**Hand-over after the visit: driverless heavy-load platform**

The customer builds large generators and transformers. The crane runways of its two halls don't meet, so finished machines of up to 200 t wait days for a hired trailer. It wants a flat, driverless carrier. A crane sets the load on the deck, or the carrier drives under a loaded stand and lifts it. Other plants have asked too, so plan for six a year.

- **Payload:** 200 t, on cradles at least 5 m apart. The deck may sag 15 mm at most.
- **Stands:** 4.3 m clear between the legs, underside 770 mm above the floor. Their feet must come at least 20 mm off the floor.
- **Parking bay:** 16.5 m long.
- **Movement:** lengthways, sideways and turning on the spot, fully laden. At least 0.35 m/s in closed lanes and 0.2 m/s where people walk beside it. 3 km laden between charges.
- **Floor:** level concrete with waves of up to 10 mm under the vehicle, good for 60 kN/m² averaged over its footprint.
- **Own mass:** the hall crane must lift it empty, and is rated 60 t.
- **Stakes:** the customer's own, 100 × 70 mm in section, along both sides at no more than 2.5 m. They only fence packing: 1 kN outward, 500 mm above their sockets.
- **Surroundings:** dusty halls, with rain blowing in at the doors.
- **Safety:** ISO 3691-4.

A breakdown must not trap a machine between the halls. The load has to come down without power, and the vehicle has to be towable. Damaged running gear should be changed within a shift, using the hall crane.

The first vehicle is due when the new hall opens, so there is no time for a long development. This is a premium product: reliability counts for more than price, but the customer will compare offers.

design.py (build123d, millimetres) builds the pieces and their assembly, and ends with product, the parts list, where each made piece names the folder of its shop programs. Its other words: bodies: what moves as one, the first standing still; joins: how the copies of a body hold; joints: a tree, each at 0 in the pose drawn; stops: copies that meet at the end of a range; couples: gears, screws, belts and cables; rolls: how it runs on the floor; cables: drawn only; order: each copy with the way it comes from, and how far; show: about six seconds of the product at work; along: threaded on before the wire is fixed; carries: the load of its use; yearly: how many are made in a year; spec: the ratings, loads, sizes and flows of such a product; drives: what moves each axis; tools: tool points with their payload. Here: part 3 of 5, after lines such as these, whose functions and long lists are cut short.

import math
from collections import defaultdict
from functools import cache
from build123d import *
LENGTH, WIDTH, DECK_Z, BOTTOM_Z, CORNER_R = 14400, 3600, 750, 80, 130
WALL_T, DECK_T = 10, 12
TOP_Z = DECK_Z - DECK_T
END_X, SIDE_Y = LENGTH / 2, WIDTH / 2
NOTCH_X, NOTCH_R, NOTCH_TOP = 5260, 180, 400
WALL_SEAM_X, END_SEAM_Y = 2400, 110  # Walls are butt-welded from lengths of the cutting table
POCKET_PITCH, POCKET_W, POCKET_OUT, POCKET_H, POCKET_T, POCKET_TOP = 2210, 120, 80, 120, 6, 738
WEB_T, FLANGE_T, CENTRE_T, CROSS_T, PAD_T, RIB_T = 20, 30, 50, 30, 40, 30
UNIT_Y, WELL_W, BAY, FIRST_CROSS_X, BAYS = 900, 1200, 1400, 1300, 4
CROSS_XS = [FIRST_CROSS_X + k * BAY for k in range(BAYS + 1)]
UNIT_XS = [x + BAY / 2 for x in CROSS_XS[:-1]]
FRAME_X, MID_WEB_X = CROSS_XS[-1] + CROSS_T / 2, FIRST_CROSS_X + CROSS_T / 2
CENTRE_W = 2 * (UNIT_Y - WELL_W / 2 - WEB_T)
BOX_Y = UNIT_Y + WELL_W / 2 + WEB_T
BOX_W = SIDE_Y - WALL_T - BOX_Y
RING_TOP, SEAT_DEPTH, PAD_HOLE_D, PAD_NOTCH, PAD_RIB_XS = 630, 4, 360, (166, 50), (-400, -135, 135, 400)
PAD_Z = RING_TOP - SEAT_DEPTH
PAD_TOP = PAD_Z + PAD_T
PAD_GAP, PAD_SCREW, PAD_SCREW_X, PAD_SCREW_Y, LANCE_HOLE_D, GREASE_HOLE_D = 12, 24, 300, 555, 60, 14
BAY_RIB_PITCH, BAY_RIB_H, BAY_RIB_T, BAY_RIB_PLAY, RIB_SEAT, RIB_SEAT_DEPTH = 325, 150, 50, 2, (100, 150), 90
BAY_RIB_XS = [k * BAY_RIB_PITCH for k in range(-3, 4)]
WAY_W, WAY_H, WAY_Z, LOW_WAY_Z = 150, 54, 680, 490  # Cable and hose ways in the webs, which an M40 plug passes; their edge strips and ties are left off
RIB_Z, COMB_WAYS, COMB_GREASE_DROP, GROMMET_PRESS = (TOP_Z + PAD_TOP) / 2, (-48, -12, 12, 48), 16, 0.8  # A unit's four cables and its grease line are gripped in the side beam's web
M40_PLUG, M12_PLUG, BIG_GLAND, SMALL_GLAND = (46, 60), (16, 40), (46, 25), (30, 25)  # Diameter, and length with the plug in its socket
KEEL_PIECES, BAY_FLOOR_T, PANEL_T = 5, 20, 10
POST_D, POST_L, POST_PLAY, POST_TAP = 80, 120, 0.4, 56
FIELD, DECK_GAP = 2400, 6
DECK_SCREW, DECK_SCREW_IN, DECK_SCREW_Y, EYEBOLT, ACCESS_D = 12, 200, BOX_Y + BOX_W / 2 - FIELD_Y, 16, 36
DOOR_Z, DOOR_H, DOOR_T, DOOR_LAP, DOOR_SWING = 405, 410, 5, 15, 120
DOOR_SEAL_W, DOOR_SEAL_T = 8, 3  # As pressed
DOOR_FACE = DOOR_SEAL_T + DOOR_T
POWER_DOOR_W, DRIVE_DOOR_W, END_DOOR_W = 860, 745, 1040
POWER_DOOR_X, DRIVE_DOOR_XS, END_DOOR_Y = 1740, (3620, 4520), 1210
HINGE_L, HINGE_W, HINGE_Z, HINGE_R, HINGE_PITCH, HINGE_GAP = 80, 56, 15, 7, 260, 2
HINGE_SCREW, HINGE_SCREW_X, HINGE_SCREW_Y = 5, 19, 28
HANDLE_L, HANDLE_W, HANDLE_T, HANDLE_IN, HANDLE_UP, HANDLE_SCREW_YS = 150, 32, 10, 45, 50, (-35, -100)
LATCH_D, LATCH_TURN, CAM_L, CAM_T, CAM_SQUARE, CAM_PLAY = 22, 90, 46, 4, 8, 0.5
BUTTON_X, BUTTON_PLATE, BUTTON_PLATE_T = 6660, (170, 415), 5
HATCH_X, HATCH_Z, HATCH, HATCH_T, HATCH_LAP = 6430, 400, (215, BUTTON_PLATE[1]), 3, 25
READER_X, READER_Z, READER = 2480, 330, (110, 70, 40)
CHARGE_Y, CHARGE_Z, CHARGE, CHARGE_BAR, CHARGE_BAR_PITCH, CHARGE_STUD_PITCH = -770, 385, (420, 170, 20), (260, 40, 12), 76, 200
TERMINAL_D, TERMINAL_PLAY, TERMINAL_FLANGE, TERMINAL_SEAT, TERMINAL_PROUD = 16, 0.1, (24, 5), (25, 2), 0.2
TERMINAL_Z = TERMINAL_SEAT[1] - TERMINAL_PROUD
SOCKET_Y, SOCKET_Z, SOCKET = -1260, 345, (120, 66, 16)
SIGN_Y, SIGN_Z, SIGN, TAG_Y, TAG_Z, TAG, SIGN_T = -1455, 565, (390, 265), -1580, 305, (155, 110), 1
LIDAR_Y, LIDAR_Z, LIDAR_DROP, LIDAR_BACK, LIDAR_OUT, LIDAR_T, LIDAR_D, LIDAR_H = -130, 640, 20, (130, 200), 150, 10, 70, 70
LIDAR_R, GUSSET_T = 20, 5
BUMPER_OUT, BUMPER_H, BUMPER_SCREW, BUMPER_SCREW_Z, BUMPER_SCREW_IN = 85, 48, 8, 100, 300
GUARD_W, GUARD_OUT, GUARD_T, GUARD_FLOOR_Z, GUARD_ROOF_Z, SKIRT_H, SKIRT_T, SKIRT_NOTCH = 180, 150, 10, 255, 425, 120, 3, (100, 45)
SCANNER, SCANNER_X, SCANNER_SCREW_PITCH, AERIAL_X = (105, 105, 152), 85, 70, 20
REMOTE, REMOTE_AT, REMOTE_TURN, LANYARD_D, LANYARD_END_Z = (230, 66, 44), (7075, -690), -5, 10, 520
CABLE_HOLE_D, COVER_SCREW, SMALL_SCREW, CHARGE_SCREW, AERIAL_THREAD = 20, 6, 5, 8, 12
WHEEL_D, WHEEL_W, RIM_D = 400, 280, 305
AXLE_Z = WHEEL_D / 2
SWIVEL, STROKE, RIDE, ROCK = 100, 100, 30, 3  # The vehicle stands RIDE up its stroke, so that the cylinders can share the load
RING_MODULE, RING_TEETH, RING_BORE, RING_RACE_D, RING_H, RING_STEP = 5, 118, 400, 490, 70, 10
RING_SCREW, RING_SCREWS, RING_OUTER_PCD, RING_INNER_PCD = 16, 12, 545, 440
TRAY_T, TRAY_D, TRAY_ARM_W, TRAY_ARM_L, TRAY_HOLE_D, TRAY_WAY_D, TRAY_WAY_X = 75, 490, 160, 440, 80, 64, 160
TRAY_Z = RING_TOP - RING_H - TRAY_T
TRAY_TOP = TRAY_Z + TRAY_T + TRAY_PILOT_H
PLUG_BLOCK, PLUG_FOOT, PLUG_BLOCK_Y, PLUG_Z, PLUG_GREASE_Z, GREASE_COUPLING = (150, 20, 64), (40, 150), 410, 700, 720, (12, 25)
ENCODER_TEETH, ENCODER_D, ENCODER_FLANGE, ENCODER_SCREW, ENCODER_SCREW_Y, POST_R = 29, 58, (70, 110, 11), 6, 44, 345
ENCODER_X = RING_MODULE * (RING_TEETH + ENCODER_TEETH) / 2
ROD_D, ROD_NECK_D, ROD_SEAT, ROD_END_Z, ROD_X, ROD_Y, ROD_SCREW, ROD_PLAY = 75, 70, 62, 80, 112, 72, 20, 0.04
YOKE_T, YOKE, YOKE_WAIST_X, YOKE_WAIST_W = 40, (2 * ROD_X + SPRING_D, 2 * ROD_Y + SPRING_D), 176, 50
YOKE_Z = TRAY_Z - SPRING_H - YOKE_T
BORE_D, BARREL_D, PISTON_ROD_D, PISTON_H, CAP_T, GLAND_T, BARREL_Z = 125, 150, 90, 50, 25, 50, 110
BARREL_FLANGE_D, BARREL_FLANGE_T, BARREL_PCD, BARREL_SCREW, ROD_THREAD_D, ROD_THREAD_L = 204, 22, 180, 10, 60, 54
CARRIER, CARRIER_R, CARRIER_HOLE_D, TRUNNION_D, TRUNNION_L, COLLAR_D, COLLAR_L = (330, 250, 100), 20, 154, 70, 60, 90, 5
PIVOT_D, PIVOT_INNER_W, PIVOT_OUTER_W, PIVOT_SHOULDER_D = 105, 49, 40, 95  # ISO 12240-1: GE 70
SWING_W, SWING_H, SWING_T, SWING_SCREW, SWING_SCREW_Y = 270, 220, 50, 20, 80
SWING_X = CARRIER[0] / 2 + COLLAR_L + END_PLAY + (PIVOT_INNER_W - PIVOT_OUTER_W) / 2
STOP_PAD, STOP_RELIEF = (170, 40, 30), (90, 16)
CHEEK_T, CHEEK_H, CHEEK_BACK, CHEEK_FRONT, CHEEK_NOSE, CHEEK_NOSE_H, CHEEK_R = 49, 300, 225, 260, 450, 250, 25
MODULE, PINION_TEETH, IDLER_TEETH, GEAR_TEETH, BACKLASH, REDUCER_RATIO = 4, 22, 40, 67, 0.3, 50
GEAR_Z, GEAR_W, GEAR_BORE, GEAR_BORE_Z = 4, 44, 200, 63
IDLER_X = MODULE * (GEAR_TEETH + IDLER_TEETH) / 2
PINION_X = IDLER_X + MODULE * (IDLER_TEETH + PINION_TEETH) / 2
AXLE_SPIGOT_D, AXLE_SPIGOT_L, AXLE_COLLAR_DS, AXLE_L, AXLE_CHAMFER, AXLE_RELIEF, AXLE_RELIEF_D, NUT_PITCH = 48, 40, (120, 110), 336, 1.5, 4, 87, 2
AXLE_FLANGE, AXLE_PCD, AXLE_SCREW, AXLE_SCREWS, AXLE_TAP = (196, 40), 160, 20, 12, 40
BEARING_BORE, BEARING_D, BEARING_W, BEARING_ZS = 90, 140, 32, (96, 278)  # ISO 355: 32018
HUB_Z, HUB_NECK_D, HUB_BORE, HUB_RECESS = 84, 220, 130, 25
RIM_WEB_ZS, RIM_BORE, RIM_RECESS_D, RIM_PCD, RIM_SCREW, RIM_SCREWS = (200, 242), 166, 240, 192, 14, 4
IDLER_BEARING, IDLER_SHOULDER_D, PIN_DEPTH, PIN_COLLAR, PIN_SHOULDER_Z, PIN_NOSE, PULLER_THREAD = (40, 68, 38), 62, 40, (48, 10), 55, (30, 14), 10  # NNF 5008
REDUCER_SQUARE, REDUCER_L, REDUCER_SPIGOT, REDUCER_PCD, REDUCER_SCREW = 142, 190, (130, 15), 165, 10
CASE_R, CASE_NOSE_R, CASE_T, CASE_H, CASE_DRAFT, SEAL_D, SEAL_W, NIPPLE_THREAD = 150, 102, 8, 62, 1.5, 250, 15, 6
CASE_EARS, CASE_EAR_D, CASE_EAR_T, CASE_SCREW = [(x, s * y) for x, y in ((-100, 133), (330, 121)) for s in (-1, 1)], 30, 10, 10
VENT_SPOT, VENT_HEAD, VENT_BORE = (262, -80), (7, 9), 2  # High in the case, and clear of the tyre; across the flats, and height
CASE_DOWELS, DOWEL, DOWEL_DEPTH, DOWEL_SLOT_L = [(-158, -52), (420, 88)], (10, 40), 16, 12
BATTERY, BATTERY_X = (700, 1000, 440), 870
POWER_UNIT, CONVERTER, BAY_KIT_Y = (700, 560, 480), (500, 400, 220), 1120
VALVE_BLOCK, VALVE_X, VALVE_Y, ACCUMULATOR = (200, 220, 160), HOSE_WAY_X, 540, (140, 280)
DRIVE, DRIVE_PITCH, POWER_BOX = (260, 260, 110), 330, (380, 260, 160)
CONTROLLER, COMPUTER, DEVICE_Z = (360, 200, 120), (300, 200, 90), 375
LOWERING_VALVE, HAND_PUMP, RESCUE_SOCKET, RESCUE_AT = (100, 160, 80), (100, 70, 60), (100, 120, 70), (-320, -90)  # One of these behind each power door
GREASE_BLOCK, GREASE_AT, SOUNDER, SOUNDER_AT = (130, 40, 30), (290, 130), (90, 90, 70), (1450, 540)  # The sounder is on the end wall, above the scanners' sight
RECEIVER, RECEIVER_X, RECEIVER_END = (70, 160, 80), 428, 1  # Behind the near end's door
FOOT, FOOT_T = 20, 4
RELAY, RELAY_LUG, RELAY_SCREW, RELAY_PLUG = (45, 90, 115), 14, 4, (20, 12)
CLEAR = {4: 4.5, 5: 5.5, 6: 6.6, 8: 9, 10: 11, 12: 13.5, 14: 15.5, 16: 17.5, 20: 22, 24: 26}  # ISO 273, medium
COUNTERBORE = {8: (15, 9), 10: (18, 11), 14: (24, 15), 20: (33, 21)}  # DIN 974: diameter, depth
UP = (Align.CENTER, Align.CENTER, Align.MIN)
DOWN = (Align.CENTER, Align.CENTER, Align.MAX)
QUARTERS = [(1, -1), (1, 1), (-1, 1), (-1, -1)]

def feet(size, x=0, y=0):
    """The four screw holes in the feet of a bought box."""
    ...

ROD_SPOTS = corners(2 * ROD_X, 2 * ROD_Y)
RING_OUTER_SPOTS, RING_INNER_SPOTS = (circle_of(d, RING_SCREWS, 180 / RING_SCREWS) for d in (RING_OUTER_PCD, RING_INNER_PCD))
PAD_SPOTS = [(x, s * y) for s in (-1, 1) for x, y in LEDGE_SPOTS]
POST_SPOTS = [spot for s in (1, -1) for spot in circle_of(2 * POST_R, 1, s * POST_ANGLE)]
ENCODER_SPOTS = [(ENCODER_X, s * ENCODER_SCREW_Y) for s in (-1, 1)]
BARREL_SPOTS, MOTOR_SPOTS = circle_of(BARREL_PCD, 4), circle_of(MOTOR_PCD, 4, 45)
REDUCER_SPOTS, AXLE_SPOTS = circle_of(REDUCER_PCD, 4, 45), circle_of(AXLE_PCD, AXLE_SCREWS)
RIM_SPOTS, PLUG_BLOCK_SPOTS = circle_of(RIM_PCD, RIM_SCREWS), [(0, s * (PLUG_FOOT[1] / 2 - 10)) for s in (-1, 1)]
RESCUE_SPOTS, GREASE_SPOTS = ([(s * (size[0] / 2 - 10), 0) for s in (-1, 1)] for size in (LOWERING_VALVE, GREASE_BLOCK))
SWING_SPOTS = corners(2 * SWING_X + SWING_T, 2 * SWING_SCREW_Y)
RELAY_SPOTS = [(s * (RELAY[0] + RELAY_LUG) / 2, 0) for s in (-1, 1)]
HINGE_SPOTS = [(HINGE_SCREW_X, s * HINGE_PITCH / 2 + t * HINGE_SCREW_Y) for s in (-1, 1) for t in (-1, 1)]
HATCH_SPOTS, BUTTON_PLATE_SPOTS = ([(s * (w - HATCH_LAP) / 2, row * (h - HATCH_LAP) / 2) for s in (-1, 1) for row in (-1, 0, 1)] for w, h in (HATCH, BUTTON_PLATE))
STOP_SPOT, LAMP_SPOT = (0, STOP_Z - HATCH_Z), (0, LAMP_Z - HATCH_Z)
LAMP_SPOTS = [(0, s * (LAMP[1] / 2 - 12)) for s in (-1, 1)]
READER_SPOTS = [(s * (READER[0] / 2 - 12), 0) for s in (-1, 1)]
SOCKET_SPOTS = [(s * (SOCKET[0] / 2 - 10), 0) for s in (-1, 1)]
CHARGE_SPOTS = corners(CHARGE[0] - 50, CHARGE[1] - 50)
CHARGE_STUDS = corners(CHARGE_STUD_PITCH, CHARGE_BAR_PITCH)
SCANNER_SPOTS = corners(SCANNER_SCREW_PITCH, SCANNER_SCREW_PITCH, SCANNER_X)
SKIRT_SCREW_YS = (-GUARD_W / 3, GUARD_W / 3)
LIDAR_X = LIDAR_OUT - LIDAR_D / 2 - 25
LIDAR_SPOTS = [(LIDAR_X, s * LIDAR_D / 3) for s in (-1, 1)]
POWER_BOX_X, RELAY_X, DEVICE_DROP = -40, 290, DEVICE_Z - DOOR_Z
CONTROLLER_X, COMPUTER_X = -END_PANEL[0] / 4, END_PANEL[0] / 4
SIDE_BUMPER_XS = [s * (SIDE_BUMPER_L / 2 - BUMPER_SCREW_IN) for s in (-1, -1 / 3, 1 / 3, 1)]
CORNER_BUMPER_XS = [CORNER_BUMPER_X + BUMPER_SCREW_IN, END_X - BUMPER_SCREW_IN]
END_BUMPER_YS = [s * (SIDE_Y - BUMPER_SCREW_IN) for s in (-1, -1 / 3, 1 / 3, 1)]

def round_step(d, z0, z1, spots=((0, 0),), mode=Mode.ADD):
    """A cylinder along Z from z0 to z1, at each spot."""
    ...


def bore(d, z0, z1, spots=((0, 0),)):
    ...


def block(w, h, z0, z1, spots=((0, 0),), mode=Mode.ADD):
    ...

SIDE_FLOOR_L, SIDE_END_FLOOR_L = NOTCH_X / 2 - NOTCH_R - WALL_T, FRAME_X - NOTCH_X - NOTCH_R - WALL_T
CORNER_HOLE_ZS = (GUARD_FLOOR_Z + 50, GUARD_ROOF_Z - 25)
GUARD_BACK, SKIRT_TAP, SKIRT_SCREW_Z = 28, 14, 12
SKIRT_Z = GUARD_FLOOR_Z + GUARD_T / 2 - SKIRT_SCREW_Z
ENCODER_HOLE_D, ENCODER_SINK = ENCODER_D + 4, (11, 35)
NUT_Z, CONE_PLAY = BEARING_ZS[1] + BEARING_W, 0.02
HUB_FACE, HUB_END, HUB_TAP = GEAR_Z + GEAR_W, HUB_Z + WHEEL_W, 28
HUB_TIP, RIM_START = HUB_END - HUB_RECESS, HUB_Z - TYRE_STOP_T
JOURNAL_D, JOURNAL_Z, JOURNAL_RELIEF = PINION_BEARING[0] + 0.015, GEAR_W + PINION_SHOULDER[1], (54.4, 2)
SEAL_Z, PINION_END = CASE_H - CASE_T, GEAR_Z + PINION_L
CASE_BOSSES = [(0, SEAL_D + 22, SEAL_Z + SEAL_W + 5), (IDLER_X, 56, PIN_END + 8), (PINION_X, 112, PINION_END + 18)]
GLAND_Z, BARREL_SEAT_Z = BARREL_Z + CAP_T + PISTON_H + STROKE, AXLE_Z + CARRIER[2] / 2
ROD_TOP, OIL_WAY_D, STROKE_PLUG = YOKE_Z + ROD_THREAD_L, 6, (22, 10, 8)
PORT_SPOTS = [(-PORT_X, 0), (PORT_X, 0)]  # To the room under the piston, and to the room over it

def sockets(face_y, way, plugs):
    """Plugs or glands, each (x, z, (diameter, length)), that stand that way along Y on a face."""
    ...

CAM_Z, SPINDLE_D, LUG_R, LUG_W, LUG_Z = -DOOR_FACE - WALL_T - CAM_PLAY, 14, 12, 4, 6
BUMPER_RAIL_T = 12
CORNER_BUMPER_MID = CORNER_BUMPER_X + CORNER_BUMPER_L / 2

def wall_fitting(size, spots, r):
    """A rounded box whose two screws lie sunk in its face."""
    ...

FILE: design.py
@cache
def make_remote():
    with BuildPart() as remote:
        with BuildSketch():
            RectangleRounded(*REMOTE[:2], 18)
        extrude(amount=REMOTE[2])
        fillet(remote.edges().group_by(Axis.Z)[-1], 8)
        round_step(14, REMOTE[2], REMOTE[2] + 4, [(x, y) for x in range(-85, 0, 25) for y in (-13, 13)])
        round_step(28, REMOTE[2], REMOTE[2] + 16, [(25, 0)])
    return remote.part


# ======== Bought equipment: it stands on z = 0, on feet along its two sides that run in X


def footed_box(size, screw, height=None):
    with BuildPart() as box:
        with BuildSketch():
            RectangleRounded(*size[:2], 6)
        extrude(amount=height or size[2])
        block(size[0], size[1] + 2 * FOOT, 0, FOOT_T)
        bore(CLEAR[screw], 0, FOOT_T, feet(size))
    return box.part


TERMINAL_H = 20
BATTERY_POLES = [(x, BATTERY[1] / 2 - 350) for x in (-48, 0, 48)]


@cache
def make_battery():
    """Its lid carries plus, the cell monitor's plug and minus."""
    box = footed_box(BATTERY, 12)
    with BuildPart() as pack:
        add(box)
        block(BATTERY[0] + 10, BATTERY[1], BATTERY[2] - 25, BATTERY[2])
        round_step(40, BATTERY[2], BATTERY[2] + TERMINAL_H, BATTERY_POLES)
    return pack.part


TANK_H, PUMP_MOTOR_D, PUMP_PLUG = 260, 200, (-310, 60, 300)
PUMP_PORTS = [(s * x, 60 - POWER_UNIT[1] / 2) for s in (1, -1) for x in (16, 48, 100, 132)]  # Return and pressure of a far valve block, then of a near one
HAND_PORTS = [(310, y) for y in (40, 90)]  # Suction and pressure of the hand pump


@cache
def make_power_unit():
    """The tank, with motor, pump, filter and ports on its lid."""
    tank = footed_box(POWER_UNIT, 10, TANK_H)
    with BuildPart() as unit:
        add(tank)
        with Locations((-80, 60, TANK_H + PUMP_MOTOR_D / 2 - 5)):
            Cylinder(PUMP_MOTOR_D / 2, 380, rotation=(0, 90, 0))
        block(110, 130, TANK_H, TANK_H + 160, [(165, 60)])
        round_step(90, TANK_H, POWER_UNIT[2] - 40, [(285, 190)])
        round_step(26, TANK_H, TANK_H + TERMINAL_H, PUMP_PORTS + HAND_PORTS)
        block(70, 90, TANK_H, PUMP_PLUG[2], [PUMP_PLUG[:2]])
    return unit.part


CONVERTER_PLUGS = [(s * 200, y) for s in (1, -1) for y in (-160, -110, -60, -10, 130, 35, 80)]  # Far link, minus, CAN, plus, near link, 24 V, brake release


@cache
def make_converter():
    box = footed_box(CONVERTER, 10)
    with BuildPart() as converter:
        add(box)
        block(6, CONVERTER[1] / 2, CONVERTER[2], CONVERTER[2] + 25, [(x, 0) for x in range(-150, 151, 25)])
        round_step(28, CONVERTER[2], CONVERTER[2] + TERMINAL_H, CONVERTER_PLUGS)
    return converter.part


VALVE_PORTS = [(x, y) for y in (-65, -95) for x in (-48, -16, 16, 48)]  # Under the pistons, then over them
VALVE_FEEDS = [(x, 98) for x in (-88, -58, 0, 58, 88)]  # The pump's return and pressure, the plug, then gallery and return for the lowering valve
ACCUMULATOR_Y, ACCUMULATOR_THREAD = 15, 22


@cache
def make_valve_block():
    """The four cylinders of a group always share one gallery, with its relief valve, pressure sensor and accumulator; one seat valve shuts it off from the proportional valve.

    Each cylinder's three-way cock is locked open. Turned, it vents that cylinder alone, whose unit can then be drawn up.
    """
    box = footed_box(VALVE_BLOCK, 10)
    with BuildPart() as valves:
        add(box)
        round_step(22, VALVE_BLOCK[2], VALVE_BLOCK[2] + TERMINAL_H, VALVE_PORTS + VALVE_FEEDS)
        with Locations((0, 0, VALVE_BLOCK[2] / 2)):
            Cylinder(24, VALVE_BLOCK[0] + 130, rotation=(0, 90, 0))
        bore(ACCUMULATOR_THREAD, VALVE_BLOCK[2] - 22, VALVE_BLOCK[2], [(0, ACCUMULATOR_Y)])
    return valves.part


@cache
def make_accumulator():
    with BuildPart() as vessel:
        round_step(ACCUMULATOR[0], 40, ACCUMULATOR[1] - 20)
        fillet(vessel.edges().filter_by(GeomType.CIRCLE), 60)
        round_step(36, 0, ACCUMULATOR[1])
        round_step(ACCUMULATOR_THREAD, -16, 0)
    return vessel.part


def cabinet_device(size, top, bottom=()):
    """A finned box with plugs on its top side and glands over stud terminals under it; X along the panel, Y up."""
    box = footed_box(size, 6)
    with BuildPart() as device:
        add(box)
        block(4, size[1] - 60, size[2], size[2] + 10, [(x, 0) for x in range(-100, 101, 20)])
        sockets(size[1] / 2, 1, top)
        sockets(-size[1] / 2, -1, bottom)
    return device.part


# Each plug: place along the panel, distance from it, size
DRIVE_PLUGS = {"bus in": (-88, 95, M12_PLUG), "motor a": (-48, 70, M40_PLUG), "stroke": (-12, 95, M12_PLUG), "swivel": (12, 95, M12_PLUG), "motor b": (48, 70, M40_PLUG), "bus out": (88, 95, M12_PLUG),
               "stop in": (-88, 60, M12_PLUG), "stop out": (88, 60, M12_PLUG), "supply in": (-88, 30, M12_PLUG), "supply out": (88, 30, M12_PLUG)}
DRIVE_INLET = (0, 55, BIG_GLAND)
BOX_PLUGS = {"link": (-140, 70, SMALL_GLAND), "monitor": (-100, 40, M12_PLUG), "minus": (0, 85, BIG_GLAND), "sensor": (-30, 40, M12_PLUG),
             "bus": (30, 40, M12_PLUG), "plus": (0, 135, BIG_GLAND), "relay": (100, 40, M12_PLUG), "valves": (140, 70, SMALL_GLAND), "supply": (0, 25, M12_PLUG)}
BOX_OUTLETS = [(x, 80, BIG_GLAND) for x in range(120, -121, -60)]  # Four drives, then the pump
CONTROLLER_PLUGS = [(x, CONTROLLER[2] - 30, M12_PLUG) for x in range(-143, 144, 22)]
CONTROLLER_POWER = {"far lamp": (-80, 32, M12_PLUG), "far button": (-140, 45, M12_PLUG), "supply": (-110, 45, M12_PLUG), "sounder": (110, 20, M12_PLUG),
                    "near button": (140, 45, M12_PLUG), "near lamp": (80, 32, M12_PLUG), "receiver": (55, 12, M12_PLUG)}
COMPUTER_PLUGS = [(x, COMPUTER[2] - 30, M12_PLUG) for x in range(-56, 57, 28)]
RECEIVER_PLUGS = {"controller": (0, 12, M12_PLUG), "aerial": (0, 65, M12_PLUG)}


@cache
def make_servo_drive():
    return cabinet_device(DRIVE, DRIVE_PLUGS.values(), [DRIVE_INLET])


@cache
def make_power_box():
    return cabinet_device(POWER_BOX, BOX_PLUGS.values(), BOX_OUTLETS)


LOWERING_PORTS = [(x, out, (16, TERMINAL_H)) for x, out in ((-36, 14), (-18, 27), (0, 40), (18, 53), (36, 66))]  # The return, then the four galleries
HAND_PUMP_PORTS, RESCUE_GLAND = [(x, out, (16, TERMINAL_H)) for x, out in ((18, 14), (-18, 27))], (0, 35, SMALL_GLAND)
GREASE_PORTS = [(x, 15, (12, TERMINAL_H)) for x in (36, 12, -12, -36)]


@cache
def make_lowering_valve():
    """One handwheel opens all four groups to a geared flow divider, so they sink together, with no power and with the load aboard."""
    body = wall_fitting(LOWERING_VALVE, RESCUE_SPOTS, 4)
    with BuildPart() as valve:
        add(body)
        sockets(LOWERING_VALVE[1] / 2, 1, LOWERING_PORTS)
        round_step(14, LOWERING_VALVE[2], LOWERING_VALVE[2] + 25)
        round_step(55, LOWERING_VALVE[2] + 25, LOWERING_VALVE[2] + 45)
    return valve.part


@cache
def make_hand_pump():
    """Feeds the pressure line when the power is off; a loose lever goes into its socket."""
    body = wall_fitting(HAND_PUMP, RESCUE_SPOTS, 4)
    with BuildPart() as pump:
        add(body)
        sockets(HAND_PUMP[1] / 2, 1, HAND_PUMP_PORTS)
        round_step(32, HAND_PUMP[2], HAND_PUMP[2] + 90)
        bore(20, HAND_PUMP[2] + 40, HAND_PUMP[2] + 90)
    return pump.part


@cache
def make_rescue_socket():
    """Takes 24 V from the towing truck through a hold-to-run pendant; its key switch passes that to the drives' brake release inputs."""
    body = wall_fitting(RESCUE_SOCKET, RESCUE_SPOTS, 4)
    with BuildPart() as socket:
        add(body)
        sockets(RESCUE_SOCKET[1] / 2, 1, [RESCUE_GLAND])
        round_step(48, RESCUE_SOCKET[2], RESCUE_SOCKET[2] + 25, [(0, -25)])
        round_step(28, RESCUE_SOCKET[2], RESCUE_SOCKET[2] + 15, [(0, 30)])
    return socket.part


@cache
def make_sounder():
    box = footed_box(SOUNDER, COVER_SCREW)
    with BuildPart() as sounder:
        add(box)
        with Locations((0, 0, SOUNDER[2])):
            Cone(10, SOUNDER[0] / 2 - 6, SOUNDER[2] / 2, align=DOWN, mode=Mode.SUBTRACT)
    return sounder.part


@cache
def make_radio_receiver():
    """Its two stop contacts open when the remote's button is pressed, or when its signal is lost while it is logged on."""
    box = footed_box(RECEIVER, COVER_SCREW)
    with BuildPart() as receiver:
        add(box)
        sockets(RECEIVER[1] / 2, 1, RECEIVER_PLUGS.values())
    return receiver.part


@cache
def make_grease_block():
    """One nipple for each wheel unit of the quarter."""
    body = wall_fitting(GREASE_BLOCK, GREASE_SPOTS, 4)
    with BuildPart() as nipples:
        add(body)
        sockets(GREASE_BLOCK[1] / 2, 1, GREASE_PORTS)
        round_step(6.5, GREASE_BLOCK[2], GREASE_BLOCK[2] + 14, [(x, 0) for x, *_ in GREASE_PORTS])
    return nipples.part


@cache
def make_controller():
    return cabinet_device(CONTROLLER, [*CONTROLLER_PLUGS, *CONTROLLER_POWER.values()])


@cache
def make_computer():
    return cabinet_device(COMPUTER, COMPUTER_PLUGS)


RELAY_PLUGS = {"contactors": (-11, 65, RELAY_PLUG), "drives": (11, 65, RELAY_PLUG), "controller": (0, 100, RELAY_PLUG)}


@cache
def make_safety_relay():
    """Screwed to the panel by two lugs; its three keyed terminal plugs stand on top."""
    with BuildPart() as relay:
        Box(*RELAY, align=UP)
        chamfer(relay.edges().group_by(Axis.Z)[-1].filter_by(Axis.X), 5)
        block(RELAY[0] + 2 * RELAY_LUG, RELAY_LUG, 0, FOOT_T)
        with Locations(*[(x, (RELAY[1] + RELAY_PLUG[1]) / 2, out) for x, out, _ in RELAY_PLUGS.values()]):
            Box(*RELAY_PLUG, RELAY_PLUG[1])
        bore(CLEAR[RELAY_SCREW], 0, FOOT_T, RELAY_SPOTS)
    return relay.part


# ======== Assembly: where each copy lies, what it moves with, what joins it, and the order

PLACES, BODIES = defaultdict(list), defaultdict(list, frame=[])
JOINS, JOINTS, STOPS, COUPLES, DRIVES, WHEELS, ORDER = [], [], [], [], [], [], []
PX, PY, PZ = Vector(1, 0, 0), Vector(0, 1, 0), Vector(0, 0, 1)
FLIP = Rot(180, 0, 0)
HEADING = -90  # The vehicle's own X, along its deck, is the product's -Y


def parked(vector, digits=6):
    """A point or direction of the vehicle, in the product's frame."""
    return [round(v, digits) + 0.0 for v in Vector(*vector).rotate(Axis.Z, HEADING)]


def axes(origin, x=PX, z=PZ):
    return Plane(origin, x_dir=x, z_dir=z).location


def point(at, *xyz):
    return [round(v, 3) for v in (at * Pos(*xyz)).position]


def way(at, *xyz):
    return [round(v, 6) + 0.0 for v in (at * Pos(*xyz)).position - at.position]


def put(piece, places, body="frame"):
    """Adds copies of a piece to a body, and gives their names."""
    names = []
    for at in places:
        PLACES[piece].append(Rot(0, 0, HEADING) * at)
        names.append(f"{piece}-{len(PLACES[piece])}")
    BODIES[body] += names
    return names


def join(firsts, seconds, how):
    JOINS.extend([a, b, how] for a in firsts for b in seconds)


def step(steps, names, source=None, travel=0):
    steps.append({"put": names, **({"from": parked(source), "travel": travel} if travel else {})})


def group(name, steps):
    ORDER.append({"group": name, "steps": steps})
    return ["@" + name]


def screws(steps, piece, at, spots, z, body="frame", travel=0):
    """Screws whose heads bear at that z of a frame, and the step that drives them."""
    names = put(piece, [at * Pos(x, y, z) for x, y in spots], body)
    step(steps, names, way(at, 0, 0, 1), travel or FASTENERS[piece][2] + 10)
    return names


FASTENERS = {  # In the wheel units they are of class 12.9; all go in with threadlocker
    "Ring screw": ("ISO4762", RING_SCREW, 70),
    "Tray screw": ("ISO4762", RING_SCREW, 100),
    "Axle screw": ("ISO4762", AXLE_SCREW, 70),  # Tightened crosswise to 690 N m
    "Pad screw": ("ISO4762", PAD_SCREW, 70),
    "Rim screw": ("ISO4762", RIM_SCREW, 60),
    "Rod screw": ("ISO4762", ROD_SCREW, 50),
    "Swing screw": ("ISO4762", SWING_SCREW, 60),
    "Barrel screw": ("ISO4762", BARREL_SCREW, 40),
    "Reducer screw": ("ISO4762", REDUCER_SCREW, 55),
    "Case screw": ("ISO4762", CASE_SCREW, 25),
    "Encoder screw": ("ISO4762", ENCODER_SCREW, 50),
    "Deck screw": ("ISO10642", DECK_SCREW, 30),
    "Hinge screw": ("ISO10642", HINGE_SCREW, 25),
    "Leaf screw": ("ISO10642", HINGE_SCREW, 12),
    "Charging plate screw": ("ISO10642", 8, 30),
    "Terminal screw": ("ISO4762", CHARGE_SCREW, 35),
    "Bumper screw": ("ISO4762", 8, 20),
    "Battery screw": ("ISO4762", 12, 20),
    "Floor screw": ("ISO4762", 10, 20),
    "Cover screw": ("ISO4762", COVER_SCREW, 12),
    "Handle screw": ("ISO4762", 5, 12),
    "Sensor screw": ("ISO4762", 5, 20),
    "Relay screw": ("ISO4762", RELAY_SCREW, 12),
}


def along_x(x, y, sx, z=0):
    """An upright plate that runs toward sx."""
    return axes((x, y, z), sx * PX, -sx * PY)


def along_y(x, y, sy, z=0):
    return axes((x, y, z), sy * PY, sy * PX)


def lying(x, y, z, sx=1, sy=1):
    """A flat plate, turned over if its X and Y must run toward sx and sy."""
    return axes((x, y, z), sx * PX, sx * sy * PZ)


def side_face(sy):
    return axes((0, sy * SIDE_Y, 0), -sy * PX, sy * PY)


def end_face(sx):
    return axes((sx * END_X, 0, 0), sx * PY, sx * PX)


def corner_face(sx, sy):
    return Pos(sx * (END_X - CORNER_R), sy * (SIDE_Y - CORNER_R)) * Rot(0, 0, math.degrees(math.atan2(sy, sx))) * Pos(CORNER_R, 0)


def weld_in(piece, at, to, source, travel=700):
    """One more piece of the frame, MAG: butt welds between the lengths of a beam, fillet and corner welds elsewhere."""
    names = put(piece, [at])
    join(names, to, "weld")
    step(ORDER, names, source, travel)
    return names


TOP_MID, BOTTOM_MID, FRAME_MID = TOP_Z - FLANGE_T / 2, BOTTOM_Z + FLANGE_T / 2, (TOP_Z + BOTTOM_Z) / 2
PANEL_Y = BOX_Y + PANEL_T


def web_run(y, to):
    """Five lengths of web; to(x0, x1) names what each is welded to."""
    source = math.copysign(1, y) * PY
    runs = {0: weld_in("Mid web", along_x(0, y, 1), to(-MID_WEB_X, MID_WEB_X), source)}
    for sx in (1, -1):
        for k in (1, 2):
            x = MID_WEB_X + (k - 1) * 2 * BAY
            runs[sx * k] = weld_in("Web", along_x(sx * x, y, sx), runs[sx * (k - 1)] + to(*sorted((sx * x, sx * (x + 2 * BAY)))), source)
    return lambda x: runs[int(math.copysign(math.ceil(max(abs(x) - MID_WEB_X, 0) / (2 * BAY)), x))]


def length_before(lengths, sx, k):
    """What the k-th length from the middle is butt-welded to."""
    return lengths.get((sx, k - 1), lengths.get((1, 0), []))


def flange_at(sx, k, y, t):
    """The k-th length of a top flange; the second lies the other way round, like the panels on it."""
    return axes((sx * 2 * FIELD, y, TOP_Z - t / 2), -sx * PX) if k == 1 else axes((sx * k * FIELD, y, TOP_Z - t / 2), sx * PX)


def weld_strip(name, lengths):
    """A whole flange, butt-welded from both sides while it lies free: its group, and its lengths in a row."""
    steps, row = [], []
    for piece, at in lengths:
        names = put(piece, [at])
        join(names, row[-1:], "weld")
        step(steps, names, PZ, 100 * bool(row))
        row += names
    return group(name, steps), row


def between(members):
    return lambda x0, x1: [name for x, name in members if x0 < x < x1]


def weld_centre_beam():
    """Built on its back: diaphragms and webs are welded to the top flange and to each other while the box is open.

    The keel closes it, welded in its outside bevels; as the tension flange it is not welded to the inner diaphragms.
    """
    lengths = [(sx, k) for sx in (-1, 1) for k in range(3)[::sx]]
    strip, top = weld_strip("centre flange", [("Centre end flange" if k == 2 else "Centre flange", flange_at(sx, k, 0, CENTRE_T)) for sx, k in lengths])
    step(ORDER, strip)
    over = lambda x0, x1: top[int((x0 + END_X) // FIELD) : int((x1 + END_X) // FIELD) + 1]
    xs = sorted(sx * (x + (CROSS_T - WEB_T) / 2) for sx in (1, -1) for x in CROSS_XS)
    diaphragms = [(x, *weld_in("Diaphragm", along_y(x, 0, 1, FRAME_MID), over(x, x), -PZ)) for x in xs]
    webs = {sy: web_run(sy * (CENTRE_W + WEB_T) / 2, lambda x0, x1: over(x0, x1) + between(diaphragms)(x0, x1)) for sy in (1, -1)}
    xs = [((2 * k + 1) / KEEL_PIECES - 1) * FRAME_X for k in range(KEEL_PIECES)]
    strip, keel = weld_strip("keel", [("Keel plate", Pos(x, 0, BOTTOM_Z + CENTRE_T / 2)) for x in xs])
    step(ORDER, strip, -PZ, 100)
    for x, plate in zip(xs, keel):
        join([plate], webs[1](x) + webs[-1](x), "weld")
    return webs, {sx: ([top[k]], [keel[k]]) for sx, k in ((-1, 0), (1, -1))}


def weld_frame(centre):
    ends = {}
    for sy in (1, -1):
        y, members, bay_ends = sy * UNIT_Y, [], []
        for sx in (1, -1):
            crosses = [weld_in("Cross member" if x in (CROSS_XS[0], CROSS_XS[-1]) else "Well divider", along_y(sx * x, y, 1, FRAME_MID), centre[sy](sx * x), PZ) for x in CROSS_XS]
            members += [(sx * x, *name) for x, name in zip(CROSS_XS, crosses)]
            bay_ends += crosses[0]
            ends[sx, sy] = crosses[-1]
        members.append((0, *weld_in("Bay floor", lying(0, y, BOTTOM_Z + BAY_FLOOR_T / 2, sy, sy), bay_ends + centre[sy](0), PZ)))
        SIDE_WEBS[sy] = web_run(sy * (BOX_Y - WEB_T / 2), between(members))
        for x in [sx * x for sx in (1, -1) for x in UNIT_XS]:
            for s, web in ((-sy, centre[sy]), (sy, SIDE_WEBS[sy])):
                weld_in("Pad ledge", axes((x, y, PAD_Z), s * PX), web(x), -s * PY, 50)
        for x in BAY_RIB_XS:
            for s, web in ((-1, centre[sy]), (1, SIDE_WEBS[sy])):
                SEATS[x, sy] += weld_in("Rib seat", along_x(x, y + s * sy * (WELL_W - RIB_T) / 2, 1, TOP_Z - BAY_RIB_H), web(x), -s * sy * PY, 50)
    return ends


def weld_side_beam(sy, web):
    """Panels, floors, liners and flanges on the web, before the wall goes over them."""
    y, out = sy * (BOX_Y + BOX_W / 2), sy * PY
    liner = lambda x: weld_in("Notch liner", along_x(x, y, 1, BOTTOM_Z), web(x), out)
    middle, last, seam, tops = liner(0), {}, [], {}
    for sx in (1, -1):
        outer = liner(sx * NOTCH_X)
        for piece, x in [("Power panel", POWER_DOOR_X - POWER_DOOR_W / 2), *[("Drive panel", x - DRIVE_DOOR_W / 2) for x in DRIVE_DOOR_XS]]:
            weld_in(piece, along_x(sx * x, sy * (PANEL_Y - PANEL_T / 2), sx, DOOR_Z), web(sx * x), out)
        floors = []
        for piece, x, to in [("Side floor", (NOTCH_X - SIDE_FLOOR_L) / 2, middle), ("Side floor", (NOTCH_X + SIDE_FLOOR_L) / 2, outer), ("Side end floor", FRAME_X - SIDE_END_FLOOR_L / 2, outer)]:
            floors.append(weld_in(piece, Pos(sx * x, y, BOTTOM_MID), web(sx * x) + to, out))
        join(floors[0], floors[1], "weld")
        for k, piece in enumerate(["Side flange", "Side flange", "Side end flange"]):
            top = tops[sx, k] = weld_in(piece, flange_at(sx, k, y, FLANGE_T), web(sx * (k + 0.5) * FIELD) + length_before(tops, sx, k), out)
            seam.append((sx, k, top + floors[k]))
        last[sx] = top, floors[-1]
    return seam, last


def weld_body():
    centre, tips = weld_centre_beam()
    CENTRE_WEBS.update(centre)
    ends = weld_frame(centre)
    beams = {sy: weld_side_beam(sy, SIDE_WEBS[sy]) for sy in (1, -1)}
    plates, edges = defaultdict(list), {}
    for sx, sy in QUARTERS:
        for z, beam, tip in zip((TOP_MID, BOTTOM_MID), beams[sy][1][sx], tips[sx]):
            plates[sx, sy] += weld_in("End plate", lying(0, 0, z, sx, sy), ends[sx, sy] + beam + tip, sx * PX)
    for sx in (1, -1):
        weld_in("End panel", along_y(sx * (FRAME_X + PANEL_T / 2), sx * (END_DOOR_Y - END_DOOR_W / 2), sx, DOOR_Z), ends[sx, sx], sx * PX)
    for sy in (1, -1):
        walls = {}
        for sx, k, beam in beams[sy][0]:
            walls[sx, k] = weld_in(["Middle wall", "Door wall", "Button wall"][k], along_x(0, sy * (SIDE_Y - WALL_T / 2), sx), beam + length_before(walls, sx, k), sy * PY)
        edges.update({(sx, sy): walls[sx, 2] for sx in (1, -1)})
        for k in range(-3, 4):
            x, sx = k * POCKET_PITCH, -1 if k < 0 else 1
            wall = walls[sx, (abs(x) > WALL_SEAM_X) + (abs(x) > NOTCH_X)] + (walls[-1, 0] if k == 0 else [])
            at = axes((x, sy * SIDE_Y, POCKET_TOP - POCKET_H), sy * PX)
            weld_in("Pocket floor", at, wall + weld_in("Stake pocket", at, wall, sy * PY, 100), sy * PY, 100)
    for sx in (1, -1):
        at = along_y(sx * (END_X - WALL_T / 2), 0, sx)
        first = weld_in("Charging wall", at, plates[sx, -sx], sx * PX)
        second = weld_in("End door wall", at, plates[sx, sx] + first, sx * PX)
        END_WALLS[sx] = first
        LIDAR_BACKS[sx] = back = weld_in("Lidar back", end_face(sx) * Pos(LIDAR_Y, LIDAR_Z - LIDAR_DROP), first, sx * PX, 100)
        at = axes((sx * END_X, sx * LIDAR_Y, LIDAR_Z), sx * PX)
        shelf = weld_in("Lidar shelf", at, back, sx * PX, 100)
        for s in (1, -1):
            weld_in("Lidar gusset", at * along_x(0, s * ((LIDAR_BACK[0] + GUSSET_T) / 2 - LIDAR_T), 1), back + shelf, way(at, 0, s, 0), 20)
        for sy, wall in ((-sx, first), (sx, second)):
            at = corner_face(sx, sy)
            out = way(at, 1, 0, 0)
            corner = CORNERS[sx, sy] = weld_in("Corner", at * Pos(-CORNER_R, 0) * Rot(0, 0, -45), wall + edges[sx, sy] + plates[sx, sy], out, 200)
            floor = weld_in("Guard floor", at * Pos(0, 0, GUARD_FLOOR_Z), corner, out, 100)
            for s in (1, -1):
                weld_in("Guard side", at * along_x(0, s * (GUARD_W + SKIRT_T) / 2, 1, SKIRT_Z), floor, way(at, 0, s, 0), 20)
            weld_in("Guard roof", at * Pos(0, 0, GUARD_ROOF_Z), corner, out, 100)


def hinge_joint(name, on, at, axis, **more):
    JOINTS.append({"name": name, "type": "hinge", "on": on, "moves": name, "at": parked(at), "axis": parked(axis), **more})

def build_wheel(at, tag, rocker, cheek, steps):
    """The motor, reducer, gears and wheel of one side; at lies on the axle, in the cheek's outer face."""
    wheel, idler, pinion = (f"{link} {tag}" for link in ("wheel", "idler", "pinion"))
    out, inward = way(at, 0, 0, 1), way(at, 0, 0, -1)
    face, idler_at = at * Pos(PINION_X, 0, -CHEEK_T), at * Pos(IDLER_X, 0)
    motor, output = put("Gear motor", [face], rocker), put("Reducer output", [face * Rot(0, 0, 180)], pinion)
    step(steps, motor + output, inward, 120)
    screws(steps, "Reducer screw", at * Pos(PINION_X, 0), REDUCER_SPOTS, -COUNTERBORE[REDUCER_SCREW][1], rocker)

    built = []
    pin, middle = put("Idler pin", [idler_at], rocker), put("Idler", [idler_at * Pos(0, 0, GEAR_Z) * Rot(0, 0, 180 / IDLER_TEETH)], idler)
    rings = put("Idler inner ring", [idler_at * Pos(0, 0, PIN_COLLAR[1])], rocker) + put("Idler outer ring", [idler_at * Pos(0, 0, PIN_COLLAR[1])], idler)
    join(middle, rings[1:], "press")
    join(pin, rings[:1], "press")
    step(built, middle)
    step(built, rings, out, 50)
    step(built, pin, inward, 80)
    step(steps, group(idler, built), out, 110)

    built, journal = [], at * Pos(PINION_X, 0, GEAR_Z + JOURNAL_Z)
    small = put("Pinion", [at * Pos(PINION_X, 0, GEAR_Z) * Rot(0, 0, 180)], pinion)
    rings = put("Pinion inner ring", [journal], pinion) + put("Pinion outer ring", [journal], rocker)
    join(small, rings[:1], "press")
    step(built, small)
    step(built, rings, out, 30)
    step(steps, group(pinion, built), out, 80)
    dowels = put("Case dowel", [at * Pos(*s, -DOWEL_DEPTH) for s in CASE_DOWELS], rocker)
    join(cheek, dowels, "press")
    step(steps, dowels, out, 30)

    built = []
    hub, rim, tyre = (put(piece, [at], wheel) for piece in ("Hub", "Rim", "Tyre"))
    seats = [at * Pos(0, 0, BEARING_ZS[0] + BEARING_W) * FLIP, at * Pos(0, 0, BEARING_ZS[1])]
    cups, cones = put("Bearing cup", seats, wheel), put("Bearing cone", seats, rocker)
    case, seal = put("Gear case", [at], rocker), put("Shaft seal", [at * Pos(0, 0, SEAL_Z)], rocker)
    cap = put("Hub cap", [at * Pos(0, 0, HUB_TIP)], wheel)
    join(hub, cups + cap, "press")
    step(built, hub)
    step(built, cups[:1] + cones[:1], inward, 130)
    step(steps, group(f"hub {tag}", built), out, AXLE_L + 10)
    step(steps, cups[1:] + cones[1:], out, 100)
    step(steps, put("Axle nut", [at * Pos(0, 0, NUT_Z)], rocker), out, 70)
    step(steps, cap, out, 50)

    built = []
    join(case, seal, "press")
    step(built, case)
    step(built, seal, inward, 80)
    step(built, put("Grease nipple", [at * Pos(PINION_X, 0, CASE_BOSSES[2][2])], rocker), out, 20)
    step(built, put("Grease vent", [at * Pos(*VENT_SPOT, CASE_H)], rocker), out, 20)
    step(steps, group(f"gear case {tag}", built), out, HUB_END)
    screws(steps, "Case screw", at, CASE_EARS, CASE_EAR_T, rocker)

    built = []
    join(rim, tyre, "press")
    step(built, rim)
    step(built, tyre, out, WHEEL_W + 10)
    step(steps, group(wheel, built), out, WHEEL_W + 10)
    screws(steps, "Rim screw", at, RIM_SPOTS, RIM_WEB_ZS[1], wheel, 200)

    for link, x in ((wheel, 0), (idler, IDLER_X), (pinion, PINION_X)):
        hinge_joint(link, rocker, point(at, x, 0, HUB_Z + WHEEL_W / 2 if link == wheel else 0), PY)
    COUPLES.append({"follows": idler, "drive": wheel, "ratio": -GEAR_TEETH / IDLER_TEETH, "between": middle + hub})
    COUPLES.append({"follows": pinion, "drive": idler, "ratio": -IDLER_TEETH / PINION_TEETH, "between": small + middle})
    DRIVES.append({"joint": wheel, "by": motor + output, "rated": WHEEL_RATED, "peak": WHEEL_PEAK, "speed": WHEEL_SPEED, "brake": True})
    WHEELS.append([wheel, *tyre])


MOTOR_RPM, MOTOR_RATED, MOTOR_PEAK, EFFICIENCY = 3000, 9.55, 22, 0.91  # N m; the drive limits the peak to what the reducer bears
RATIO = REDUCER_RATIO * GEAR_TEETH / PINION_TEETH
WHEEL_RATED, WHEEL_PEAK, WHEEL_SPEED = int(MOTOR_RATED * RATIO * EFFICIENCY), int(MOTOR_PEAK * RATIO * EFFICIENCY), 6 * MOTOR_RPM / RATIO
PISTON_AREA, RATED_MPA, RELIEF_MPA, PUMP_LITRES = math.pi * BORE_D**2 / 4, 16, 20, 20
ROCKER_STOP_Z = AXLE_Z - CARRIER[1] / 2 * math.sin(math.radians(ROCK)) - CARRIER[2] / 2 * math.cos(math.radians(ROCK))


def build_unit(n, x, y):
    """One differential unit, built on the bench under its pad and lowered into its well; its own +Y is the vehicle's outside."""
    at = Pos(x, y) * Rot(0, 0, 0 if y > 0 else 180)
    swivel, lift, rocker, encoder = (f"{link} {n}" for link in ("swivel", "lift", "rocker", "encoder"))
    steps, halves, pads, cheeks = [], [at, at * Rot(0, 0, 180)], [], {}
    carrier = put("Lower carrier", [at * Pos(0, 0, AXLE_Z)], lift)
    bushes = put("Guide bush", [at * Pos(*s, BARREL_SEAT_Z) for s in ROD_SPOTS], lift)
    join(carrier, bushes, "press")
    step(steps, carrier)
    step(steps, bushes, PZ, 120)
    for side, half in zip("ab", halves):
        wall_at, built = half * axes((SWING_X, 0, AXLE_Z), PY, -PX), []
        wall = put("Swing wall", [wall_at], rocker)
        rings = put("Pivot outer ring", [wall_at * Pos(0, 0, -PIVOT_OUTER_W)], rocker) + put("Pivot inner ring", [wall_at * Pos(0, 0, -(PIVOT_OUTER_W + PIVOT_INNER_W) / 2)], lift)
        join(wall, rings[:1], "press")
        step(built, wall)
        step(built, rings, way(wall_at, 0, 0, 1), 70)
        step(steps, group(f"swing wall {n}{side}", built), way(half, 1, 0, 0), 80)
    sides = [half * axes((0, SWING_W / 2 + CHEEK_T, AXLE_Z), PX, PY) for half in halves]
    for side, half, cheek_at in zip("ab", halves, sides):
        built, out = [], way(half, 0, 1, 0)
        cheek = cheeks[side] = put("Cheek", [cheek_at], rocker)
        axle = put("Stub axle", [cheek_at], rocker)
        pads += put("Rocker stop", [half * along_x(0, (SWING_W - STOP_PAD[2]) / 2, 1, ROCKER_STOP_Z)], rocker)
        join(cheek, pads[-1:], "weld")
        step(built, cheek)
        step(built, pads[-1:], way(half, 0, -1, 0), 40)
        step(built, axle, out, 70)
        screws(built, "Axle screw", cheek_at, AXLE_SPOTS, AXLE_FLANGE[1], rocker)
        step(steps, group(f"cheek {n}{side}", built), out, 60)
        screws(steps, "Swing screw", cheek_at, SWING_SPOTS, -COUNTERBORE[SWING_SCREW][1], rocker)
    for side, cheek_at in zip("ab", sides):
        build_wheel(cheek_at, f"{n}{side}", rocker, cheeks[side], steps)

    cylinder = put("Cylinder barrel", [at], lift) + put("Piston", [at], swivel)
    step(steps, cylinder, PZ, 250)
    screws(steps, "Barrel screw", at, BARREL_SPOTS, BARREL_SEAT_Z + BARREL_FLANGE_T, lift)
    step(steps, put("Guide rod", [at * Pos(*s, ROD_END_Z) for s in ROD_SPOTS], swivel), PZ, 300)
    step(steps, put("Upper carrier", [at * Pos(0, 0, YOKE_Z)], swivel), PZ, 110)
    step(steps, put("Piston nut", [at * Pos(0, 0, YOKE_Z + YOKE_T)], swivel), PZ, 50)
    for spot in PORT_SPOTS:
        step(steps, put("Hose swivel", [at * Pos(*spot, ROD_TOP)], swivel), PZ, 30)
    step(steps, put("Spring stack", [at * Pos(*s, YOKE_Z + YOKE_T) for s in ROD_SPOTS], swivel), PZ, 60)
    built, ring_at = [], at * Pos(0, 0, TRAY_Z + TRAY_T)
    tray = put("Tray", [at * Pos(0, 0, TRAY_Z)], swivel)
    sensor = put("Encoder", [ring_at * Pos(ENCODER_X, 0)], swivel) + put("Encoder pinion", [ring_at * Pos(ENCODER_X, 0)], encoder)
    ring = put("Ring outer", [ring_at]) + put("Ring inner", [ring_at], swivel)
    grommets = put("Tray grommet", [half * Pos(TRAY_WAY_X, 0, TRAY_Z) for half in halves], swivel)
    join(tray, grommets, "press")
    step(built, tray)
    step(built, grommets, -PZ, 30)
    step(built, sensor, PZ, 90)
    screws(built, "Encoder screw", at * FLIP, ENCODER_SPOTS, -TRAY_Z - ENCODER_SINK[1], swivel, 100)
    step(built, ring, PZ, 60)
    screws(built, "Tray screw", at * FLIP, RING_INNER_SPOTS, -TRAY_Z, swivel)
    step(steps, group(f"tray {n}", built), PZ, 100)
    screws(steps, "Rod screw", at, ROD_SPOTS, TRAY_TOP, swivel)
    plugs, built = at * Pos(0, PLUG_BLOCK_Y, PAD_TOP), []
    pad, ribs = put("Unit pad", [at * Pos(0, 0, PAD_Z + PAD_T / 2)]), put("Pad rib", [at * along_y(u, 0, 1, RIB_Z) for u in PAD_RIB_XS])
    posts = put("Stop post", [at * Pos(*spot, RING_TOP - POST_L) for spot in POST_SPOTS])
    join(ribs, pad, "weld")
    step(built, pad)
    step(built, ribs, PZ, 100)
    step(built, posts, -PZ, 20)
    screws(built, "Pad screw", at, POST_SPOTS, PAD_TOP)
    step(built, put("Plug block", [plugs]), PZ, 100)
    screws(built, "Cover screw", plugs, PLUG_BLOCK_SPOTS, FOOT_T, travel=100)
    step(steps, group(f"pad {n}", built), PZ, 150)
    screws(steps, "Ring screw", at, RING_OUTER_SPOTS, PAD_TOP)
    step(ORDER, group(f"unit {n}", steps), PZ, DECK_Z)
    screws(ORDER, "Pad screw", at, PAD_SPOTS, PAD_TOP)
    comb = put("Cable comb", [at * along_x(0, WELL_W / 2, 1, WAY_Z)])
    join(comb, SIDE_WEBS[math.copysign(1, y)](x), "press")
    step(ORDER, comb, way(at, 0, -1, 0), 40)
    hose_comb = put("Hose comb", [at * along_x(0, -WELL_W / 2, -1, WAY_Z)])
    join(hose_comb, CENTRE_WEBS[math.copysign(1, y)](x), "press")
    step(ORDER, hose_comb, way(at, 0, 1, 0), 40)

    hinge_joint(swivel, "frame", [x, y, TRAY_Z + TRAY_T], PZ, range=[-SWIVEL, SWIVEL])
    hinge_joint(encoder, swivel, point(ring_at, ENCODER_X, 0, 0), PZ)
    JOINTS.append({"name": lift, "type": "slide", "on": swivel, "moves": lift, "at": parked((x, y, BARREL_SEAT_Z)), "axis": parked(-PZ), "range": [-RIDE, STROKE - RIDE]})
    hinge_joint(rocker, lift, [x, y, AXLE_Z], way(at, 1, 0, 0), range=[-ROCK, ROCK], after={lift: -RIDE})
    for s, post, horns in zip((1, -1), posts, pads):
        STOPS.append({"joint": swivel, "at": s * SWIVEL, "between": tray + [post]})
        STOPS.append({"joint": rocker, "at": s * ROCK, "between": [horns] + carrier})
    STOPS.extend({"joint": lift, "at": end, "between": cylinder} for end in (-RIDE, STROKE - RIDE))
    COUPLES.append({"follows": encoder, "drive": swivel, "ratio": RING_TEETH / ENCODER_TEETH, "between": sensor[1:] + ring[:1]})
    # The lift has no brake as such: its group's seat valve locks the oil in when the power is off
    DRIVES.append({"joint": lift, "by": cylinder, "rated": int(RATED_MPA * PISTON_AREA), "peak": int(RELIEF_MPA * PISTON_AREA), "speed": round(PUMP_LITRES * 1e6 / 60 / (len(UNITS) * PISTON_AREA), 1), "brake": True})


def mount(piece, at, screw, spots, z=FOOT_T, travel=300):
    """A piece that is set on a face, and screwed to it."""
    names = put(piece, [at])
    step(ORDER, names, way(at, 0, 0, 1), travel)
    screws(ORDER, screw, at, spots, z, travel=travel)
    return names


def fit_bay(sy):
    """Two packs and two valve blocks a side; the power unit on one side, the converter on the other."""
    at = Pos(0, 0, BOTTOM_Z + BAY_FLOOR_T) * Rot(0, 0, 90 - 90 * sy)
    for s in (1, -1):
        mount("Battery", at * Pos(s * BATTERY_X, UNIT_Y), "Battery screw", feet(BATTERY), travel=700)
        mount("Valve block", at * Pos(s * VALVE_X, VALVE_Y), "Floor screw", feet(VALVE_BLOCK), travel=700)
        step(ORDER, put("Accumulator", [at * Pos(s * VALVE_X, VALVE_Y + ACCUMULATOR_Y, VALVE_BLOCK[2])]), PZ, 500)
    piece, size = ("Power unit", POWER_UNIT) if sy < 0 else ("Converter", CONVERTER)
    mount(piece, at * Pos(0, BAY_KIT_Y), "Floor screw", feet(size), travel=700)
    for x in BAY_RIB_XS:
        rib = put("Bay rib", [along_y(x, sy * UNIT_Y, 1, TOP_Z - BAY_RIB_H / 2)])
        join(rib, SEATS[x, sy], "rests")
        step(ORDER, rib, PZ, BAY_RIB_H + 10)


def hang_door(piece, width, face, hinge, toward):
    """A door whose hinge line lies at hinge along the face, with its latch toward that side."""
    n = len(PLACES["Handle"]) + 1
    leaf, latch, built = f"door {n}", f"latch {n}", []
    at = face * Pos(hinge, DOOR_Z) * Rot(0, 0, 90 - 90 * toward)
    spindle = at * Pos(width - HANDLE_IN, toward * HANDLE_UP, DOOR_FACE)
    upright, out, inward = spindle * Rot(0, 0, 90 - 90 * toward), way(at, 0, 0, 1), way(at, 0, 0, -1)
    panel = put(piece, [at * Pos(0, 0, DOOR_SEAL_T + DOOR_T / 2) * Rot(90 - 90 * toward, 0, 0)], leaf)
    seal = put(f"{piece} seal", [at], leaf)
    join(panel, seal, "glue")
    step(built, panel)
    step(built, seal, inward, 20)
    handle = put("Handle plate", [upright], leaf) + put("Handle", [upright], latch)
    step(built, handle, out, 40)
    screws(built, "Handle screw", upright * FLIP, [(0, -y) for y in HANDLE_SCREW_YS], DOOR_T, leaf)
    step(built, put("Latch cam", [spindle], latch), inward, 20)
    screws(built, "Handle screw", spindle * FLIP, [(0, 0)], CAM_T - CAM_Z, latch)
    ORDER.append({"put": group(leaf, built), "path": [parked(way(at, *move)) for move in ((-CAM_L / 3, 0, 0), (0, 0, 60))]})
    pins = [at * Pos(0, s * HINGE_PITCH / 2) for s in (-1, 1)]
    hinges = list(zip(put("Hinge base", pins), put("Hinge leaf", pins, leaf)))
    for pair in hinges:
        step(ORDER, list(pair), out, 30)
    screws(ORDER, "Leaf screw", at, HINGE_SPOTS, HINGE_Z, leaf)
    screws(ORDER, "Hinge screw", at, [(-x, y) for x, y in HINGE_SPOTS], HINGE_Z)
    hinge_joint(leaf, "frame", point(at, 0, 0, HINGE_Z), way(at, 0, -1, 0), range=[0, DOOR_SWING], after={latch: LATCH_TURN})
    hinge_joint(latch, leaf, point(spindle, 0, 0, 0), out, range=[0, LATCH_TURN], holds_by=handle)
    STOPS.extend({"joint": latch, "at": end, "between": handle} for end in (0, LATCH_TURN))
    STOPS.append({"joint": leaf, "at": DOOR_SWING, "between": list(hinges[0])})


def cabinet_face(sx, sy, u, z=DEVICE_Z):
    """On the mounting panels of a side beam, u from the vehicle's middle."""
    return side_face(sy) * Pos(-sx * sy * u, z, PANEL_Y - SIDE_Y)


def end_cabinet_face(sx, u):
    return end_face(sx) * Pos(END_DOOR_Y - END_DOOR_W / 2 + u, DOOR_Z, FRAME_X + PANEL_T - END_X)


POWER_X = POWER_DOOR_X - POWER_DOOR_W / 2
DRIVE_XS = [x - DRIVE_DOOR_W / 2 + s * DRIVE_PITCH / 2 for x in DRIVE_DOOR_XS for s in (-1, 1)]


def fit_quarter(sx, sy):
    face, hand, corner = side_face(sy), -sx * sy, corner_face(sx, sy)
    out, diagonal = way(face, 0, 0, 1), way(corner, 1, 0, 0)
    mount("Power box", cabinet_face(sx, sy, POWER_X + POWER_BOX_X), "Cover screw", feet(POWER_BOX))
    rescue = "Rescue socket" if sy > 0 else "Lowering valve" if sx > 0 else "Hand pump"
    for piece, (u, z), spots in ((rescue, RESCUE_AT, RESCUE_SPOTS), ("Grease block", GREASE_AT, GREASE_SPOTS)):
        mount(piece, cabinet_face(sx, sy, POWER_X + u, DOOR_Z + z), "Cover screw", spots)
    mount("Safety relay", cabinet_face(sx, sy, POWER_X + RELAY_X), "Relay screw", RELAY_SPOTS)
    for x in DRIVE_XS:
        mount("Servo drive", cabinet_face(sx, sy, x), "Cover screw", feet(DRIVE))
    plate, built = face * Pos(hand * BUTTON_X, HATCH_Z), []
    lamp = plate * Pos(*LAMP_SPOT, BUTTON_PLATE_T)
    step(built, put("Button plate", [plate]))
    step(built, put("Stop button", [plate * Pos(*STOP_SPOT, BUTTON_PLATE_T)]), out, 80)
    step(built, put("Button nut", [plate * Pos(*STOP_SPOT) * FLIP]), way(face, 0, 0, -1), 60)
    step(built, put("Lamp", [lamp]), out, 20)
    screws(built, "Cover screw", lamp, LAMP_SPOTS, FOOT_T)
    step(ORDER, group(f"button plate {sx:+d} {sy:+d}", built), out, 60)
    screws(ORDER, "Cover screw", plate, BUTTON_PLATE_SPOTS, BUTTON_PLATE_T)
    mount("Side sensor", face * Pos(hand * READER_X, READER_Z), "Cover screw", READER_SPOTS, travel=50)
    mount("Hatch", face * Pos(hand * HATCH_X, HATCH_Z), "Cover screw", HATCH_SPOTS, HATCH_T, 50)
    bushes = put("Cable bush", [corner * axes((0, 0, z), PY, PX) for z in CORNER_HOLE_ZS])
    join(bushes, CORNERS[sx, sy], "press")
    step(ORDER, bushes, diagonal, 20)
    step(ORDER, put("Scanner", [corner * Pos(SCANNER_X, 0, GUARD_FLOOR_Z + GUARD_T)]), diagonal, 200)
    screws(ORDER, "Sensor screw", corner * FLIP, SCANNER_SPOTS, -GUARD_FLOOR_Z)
    mount("Guard front", corner * axes((GUARD_OUT, 0, SKIRT_Z), PY, PX), "Handle screw", [(y, SKIRT_SCREW_Z) for y in SKIRT_SCREW_YS], SKIRT_T, 30)
    step(ORDER, put("Aerial", [corner * Pos(AERIAL_X, 0, GUARD_ROOF_Z + GUARD_T)]), PZ, 40)
    level = BUMPER_SCREW_Z - BOTTOM_Z
    mount("Side bumper", face * Pos(hand * NOTCH_X / 2, BOTTOM_Z), "Bumper screw", [(x, level) for x in SIDE_BUMPER_XS], BUMPER_RAIL_T, 100)
    spots = [(hand * (x - CORNER_BUMPER_MID), level) for x in CORNER_BUMPER_XS]
    mount("Right bumper" if hand > 0 else "Left bumper", face * Pos(hand * CORNER_BUMPER_MID, BOTTOM_Z), "Bumper screw", spots, BUMPER_RAIL_T, 100)
    hang_door("Power door", POWER_DOOR_W, face, hand * POWER_DOOR_X, -hand)
    for x in DRIVE_DOOR_XS:
        hang_door("Drive door", DRIVE_DOOR_W, face, hand * x, -hand)


def fit_end(sx):
    face, out, built = end_face(sx), sx * PX, []
    mount("Controller", end_cabinet_face(sx, CONTROLLER_X), "Cover screw", feet(CONTROLLER))
    mount("Computer", end_cabinet_face(sx, COMPUTER_X), "Cover screw", feet(COMPUTER))
    mount("Sounder", face * Pos(*SOUNDER_AT), "Cover screw", feet(SOUNDER), travel=100)
    if sx == RECEIVER_END:
        mount("Radio receiver", end_cabinet_face(sx, RECEIVER_X), "Cover screw", feet(RECEIVER))
    plate = face * Pos(CHARGE_Y, CHARGE_Z)
    step(built, put("Charging plate", [plate]))
    step(built, put("Charging bar", [plate * Pos(0, s * CHARGE_BAR_PITCH / 2, CHARGE[2]) for s in (-1, 1)]), out, 20)
    step(built, put("Terminal bush", [plate * Pos(*s, TERMINAL_Z) for s in CHARGE_STUDS]), -out, 30)
    screws(built, "Terminal screw", plate * FLIP, CHARGE_STUDS, TERMINAL_FLANGE[1] - TERMINAL_Z)
    step(ORDER, group(f"charging plate {sx:+d}", built), out, 50)
    screws(ORDER, "Charging plate screw", plate, CHARGE_SPOTS, CHARGE[2])
    mount("Service socket", face * Pos(SOCKET_Y, SOCKET_Z), "Cover screw", SOCKET_SPOTS, travel=60)
    signs = put("Instruction plate", [face * Pos(SIGN_Y, SIGN_Z)]) + put("Rating plate", [face * Pos(TAG_Y, TAG_Z)])
    join(signs, END_WALLS[sx], "glue")
    step(ORDER, signs, out, 20)
    shelf = axes((sx * END_X, sx * LIDAR_Y, LIDAR_Z), out)
    bush = put("Cable bush", [face * Pos(LIDAR_Y, LIDAR_Z + LIDAR_T + CABLE_HOLE_D, LIDAR_T)])
    join(bush, LIDAR_BACKS[sx], "press")
    step(ORDER, bush, out, 20)
    step(ORDER, put("Lidar", [shelf * Pos(LIDAR_X, 0, LIDAR_T)]), PZ, 100)
    screws(ORDER, "Sensor screw", shelf * FLIP, LIDAR_SPOTS, 0)
    mount("End bumper", face * Pos(0, BOTTOM_Z), "Bumper screw", [(y, BUMPER_SCREW_Z - BOTTOM_Z) for y in END_BUMPER_YS], BUMPER_RAIL_T, 100)
    hang_door("End door", END_DOOR_W, face, END_DOOR_Y, -1)
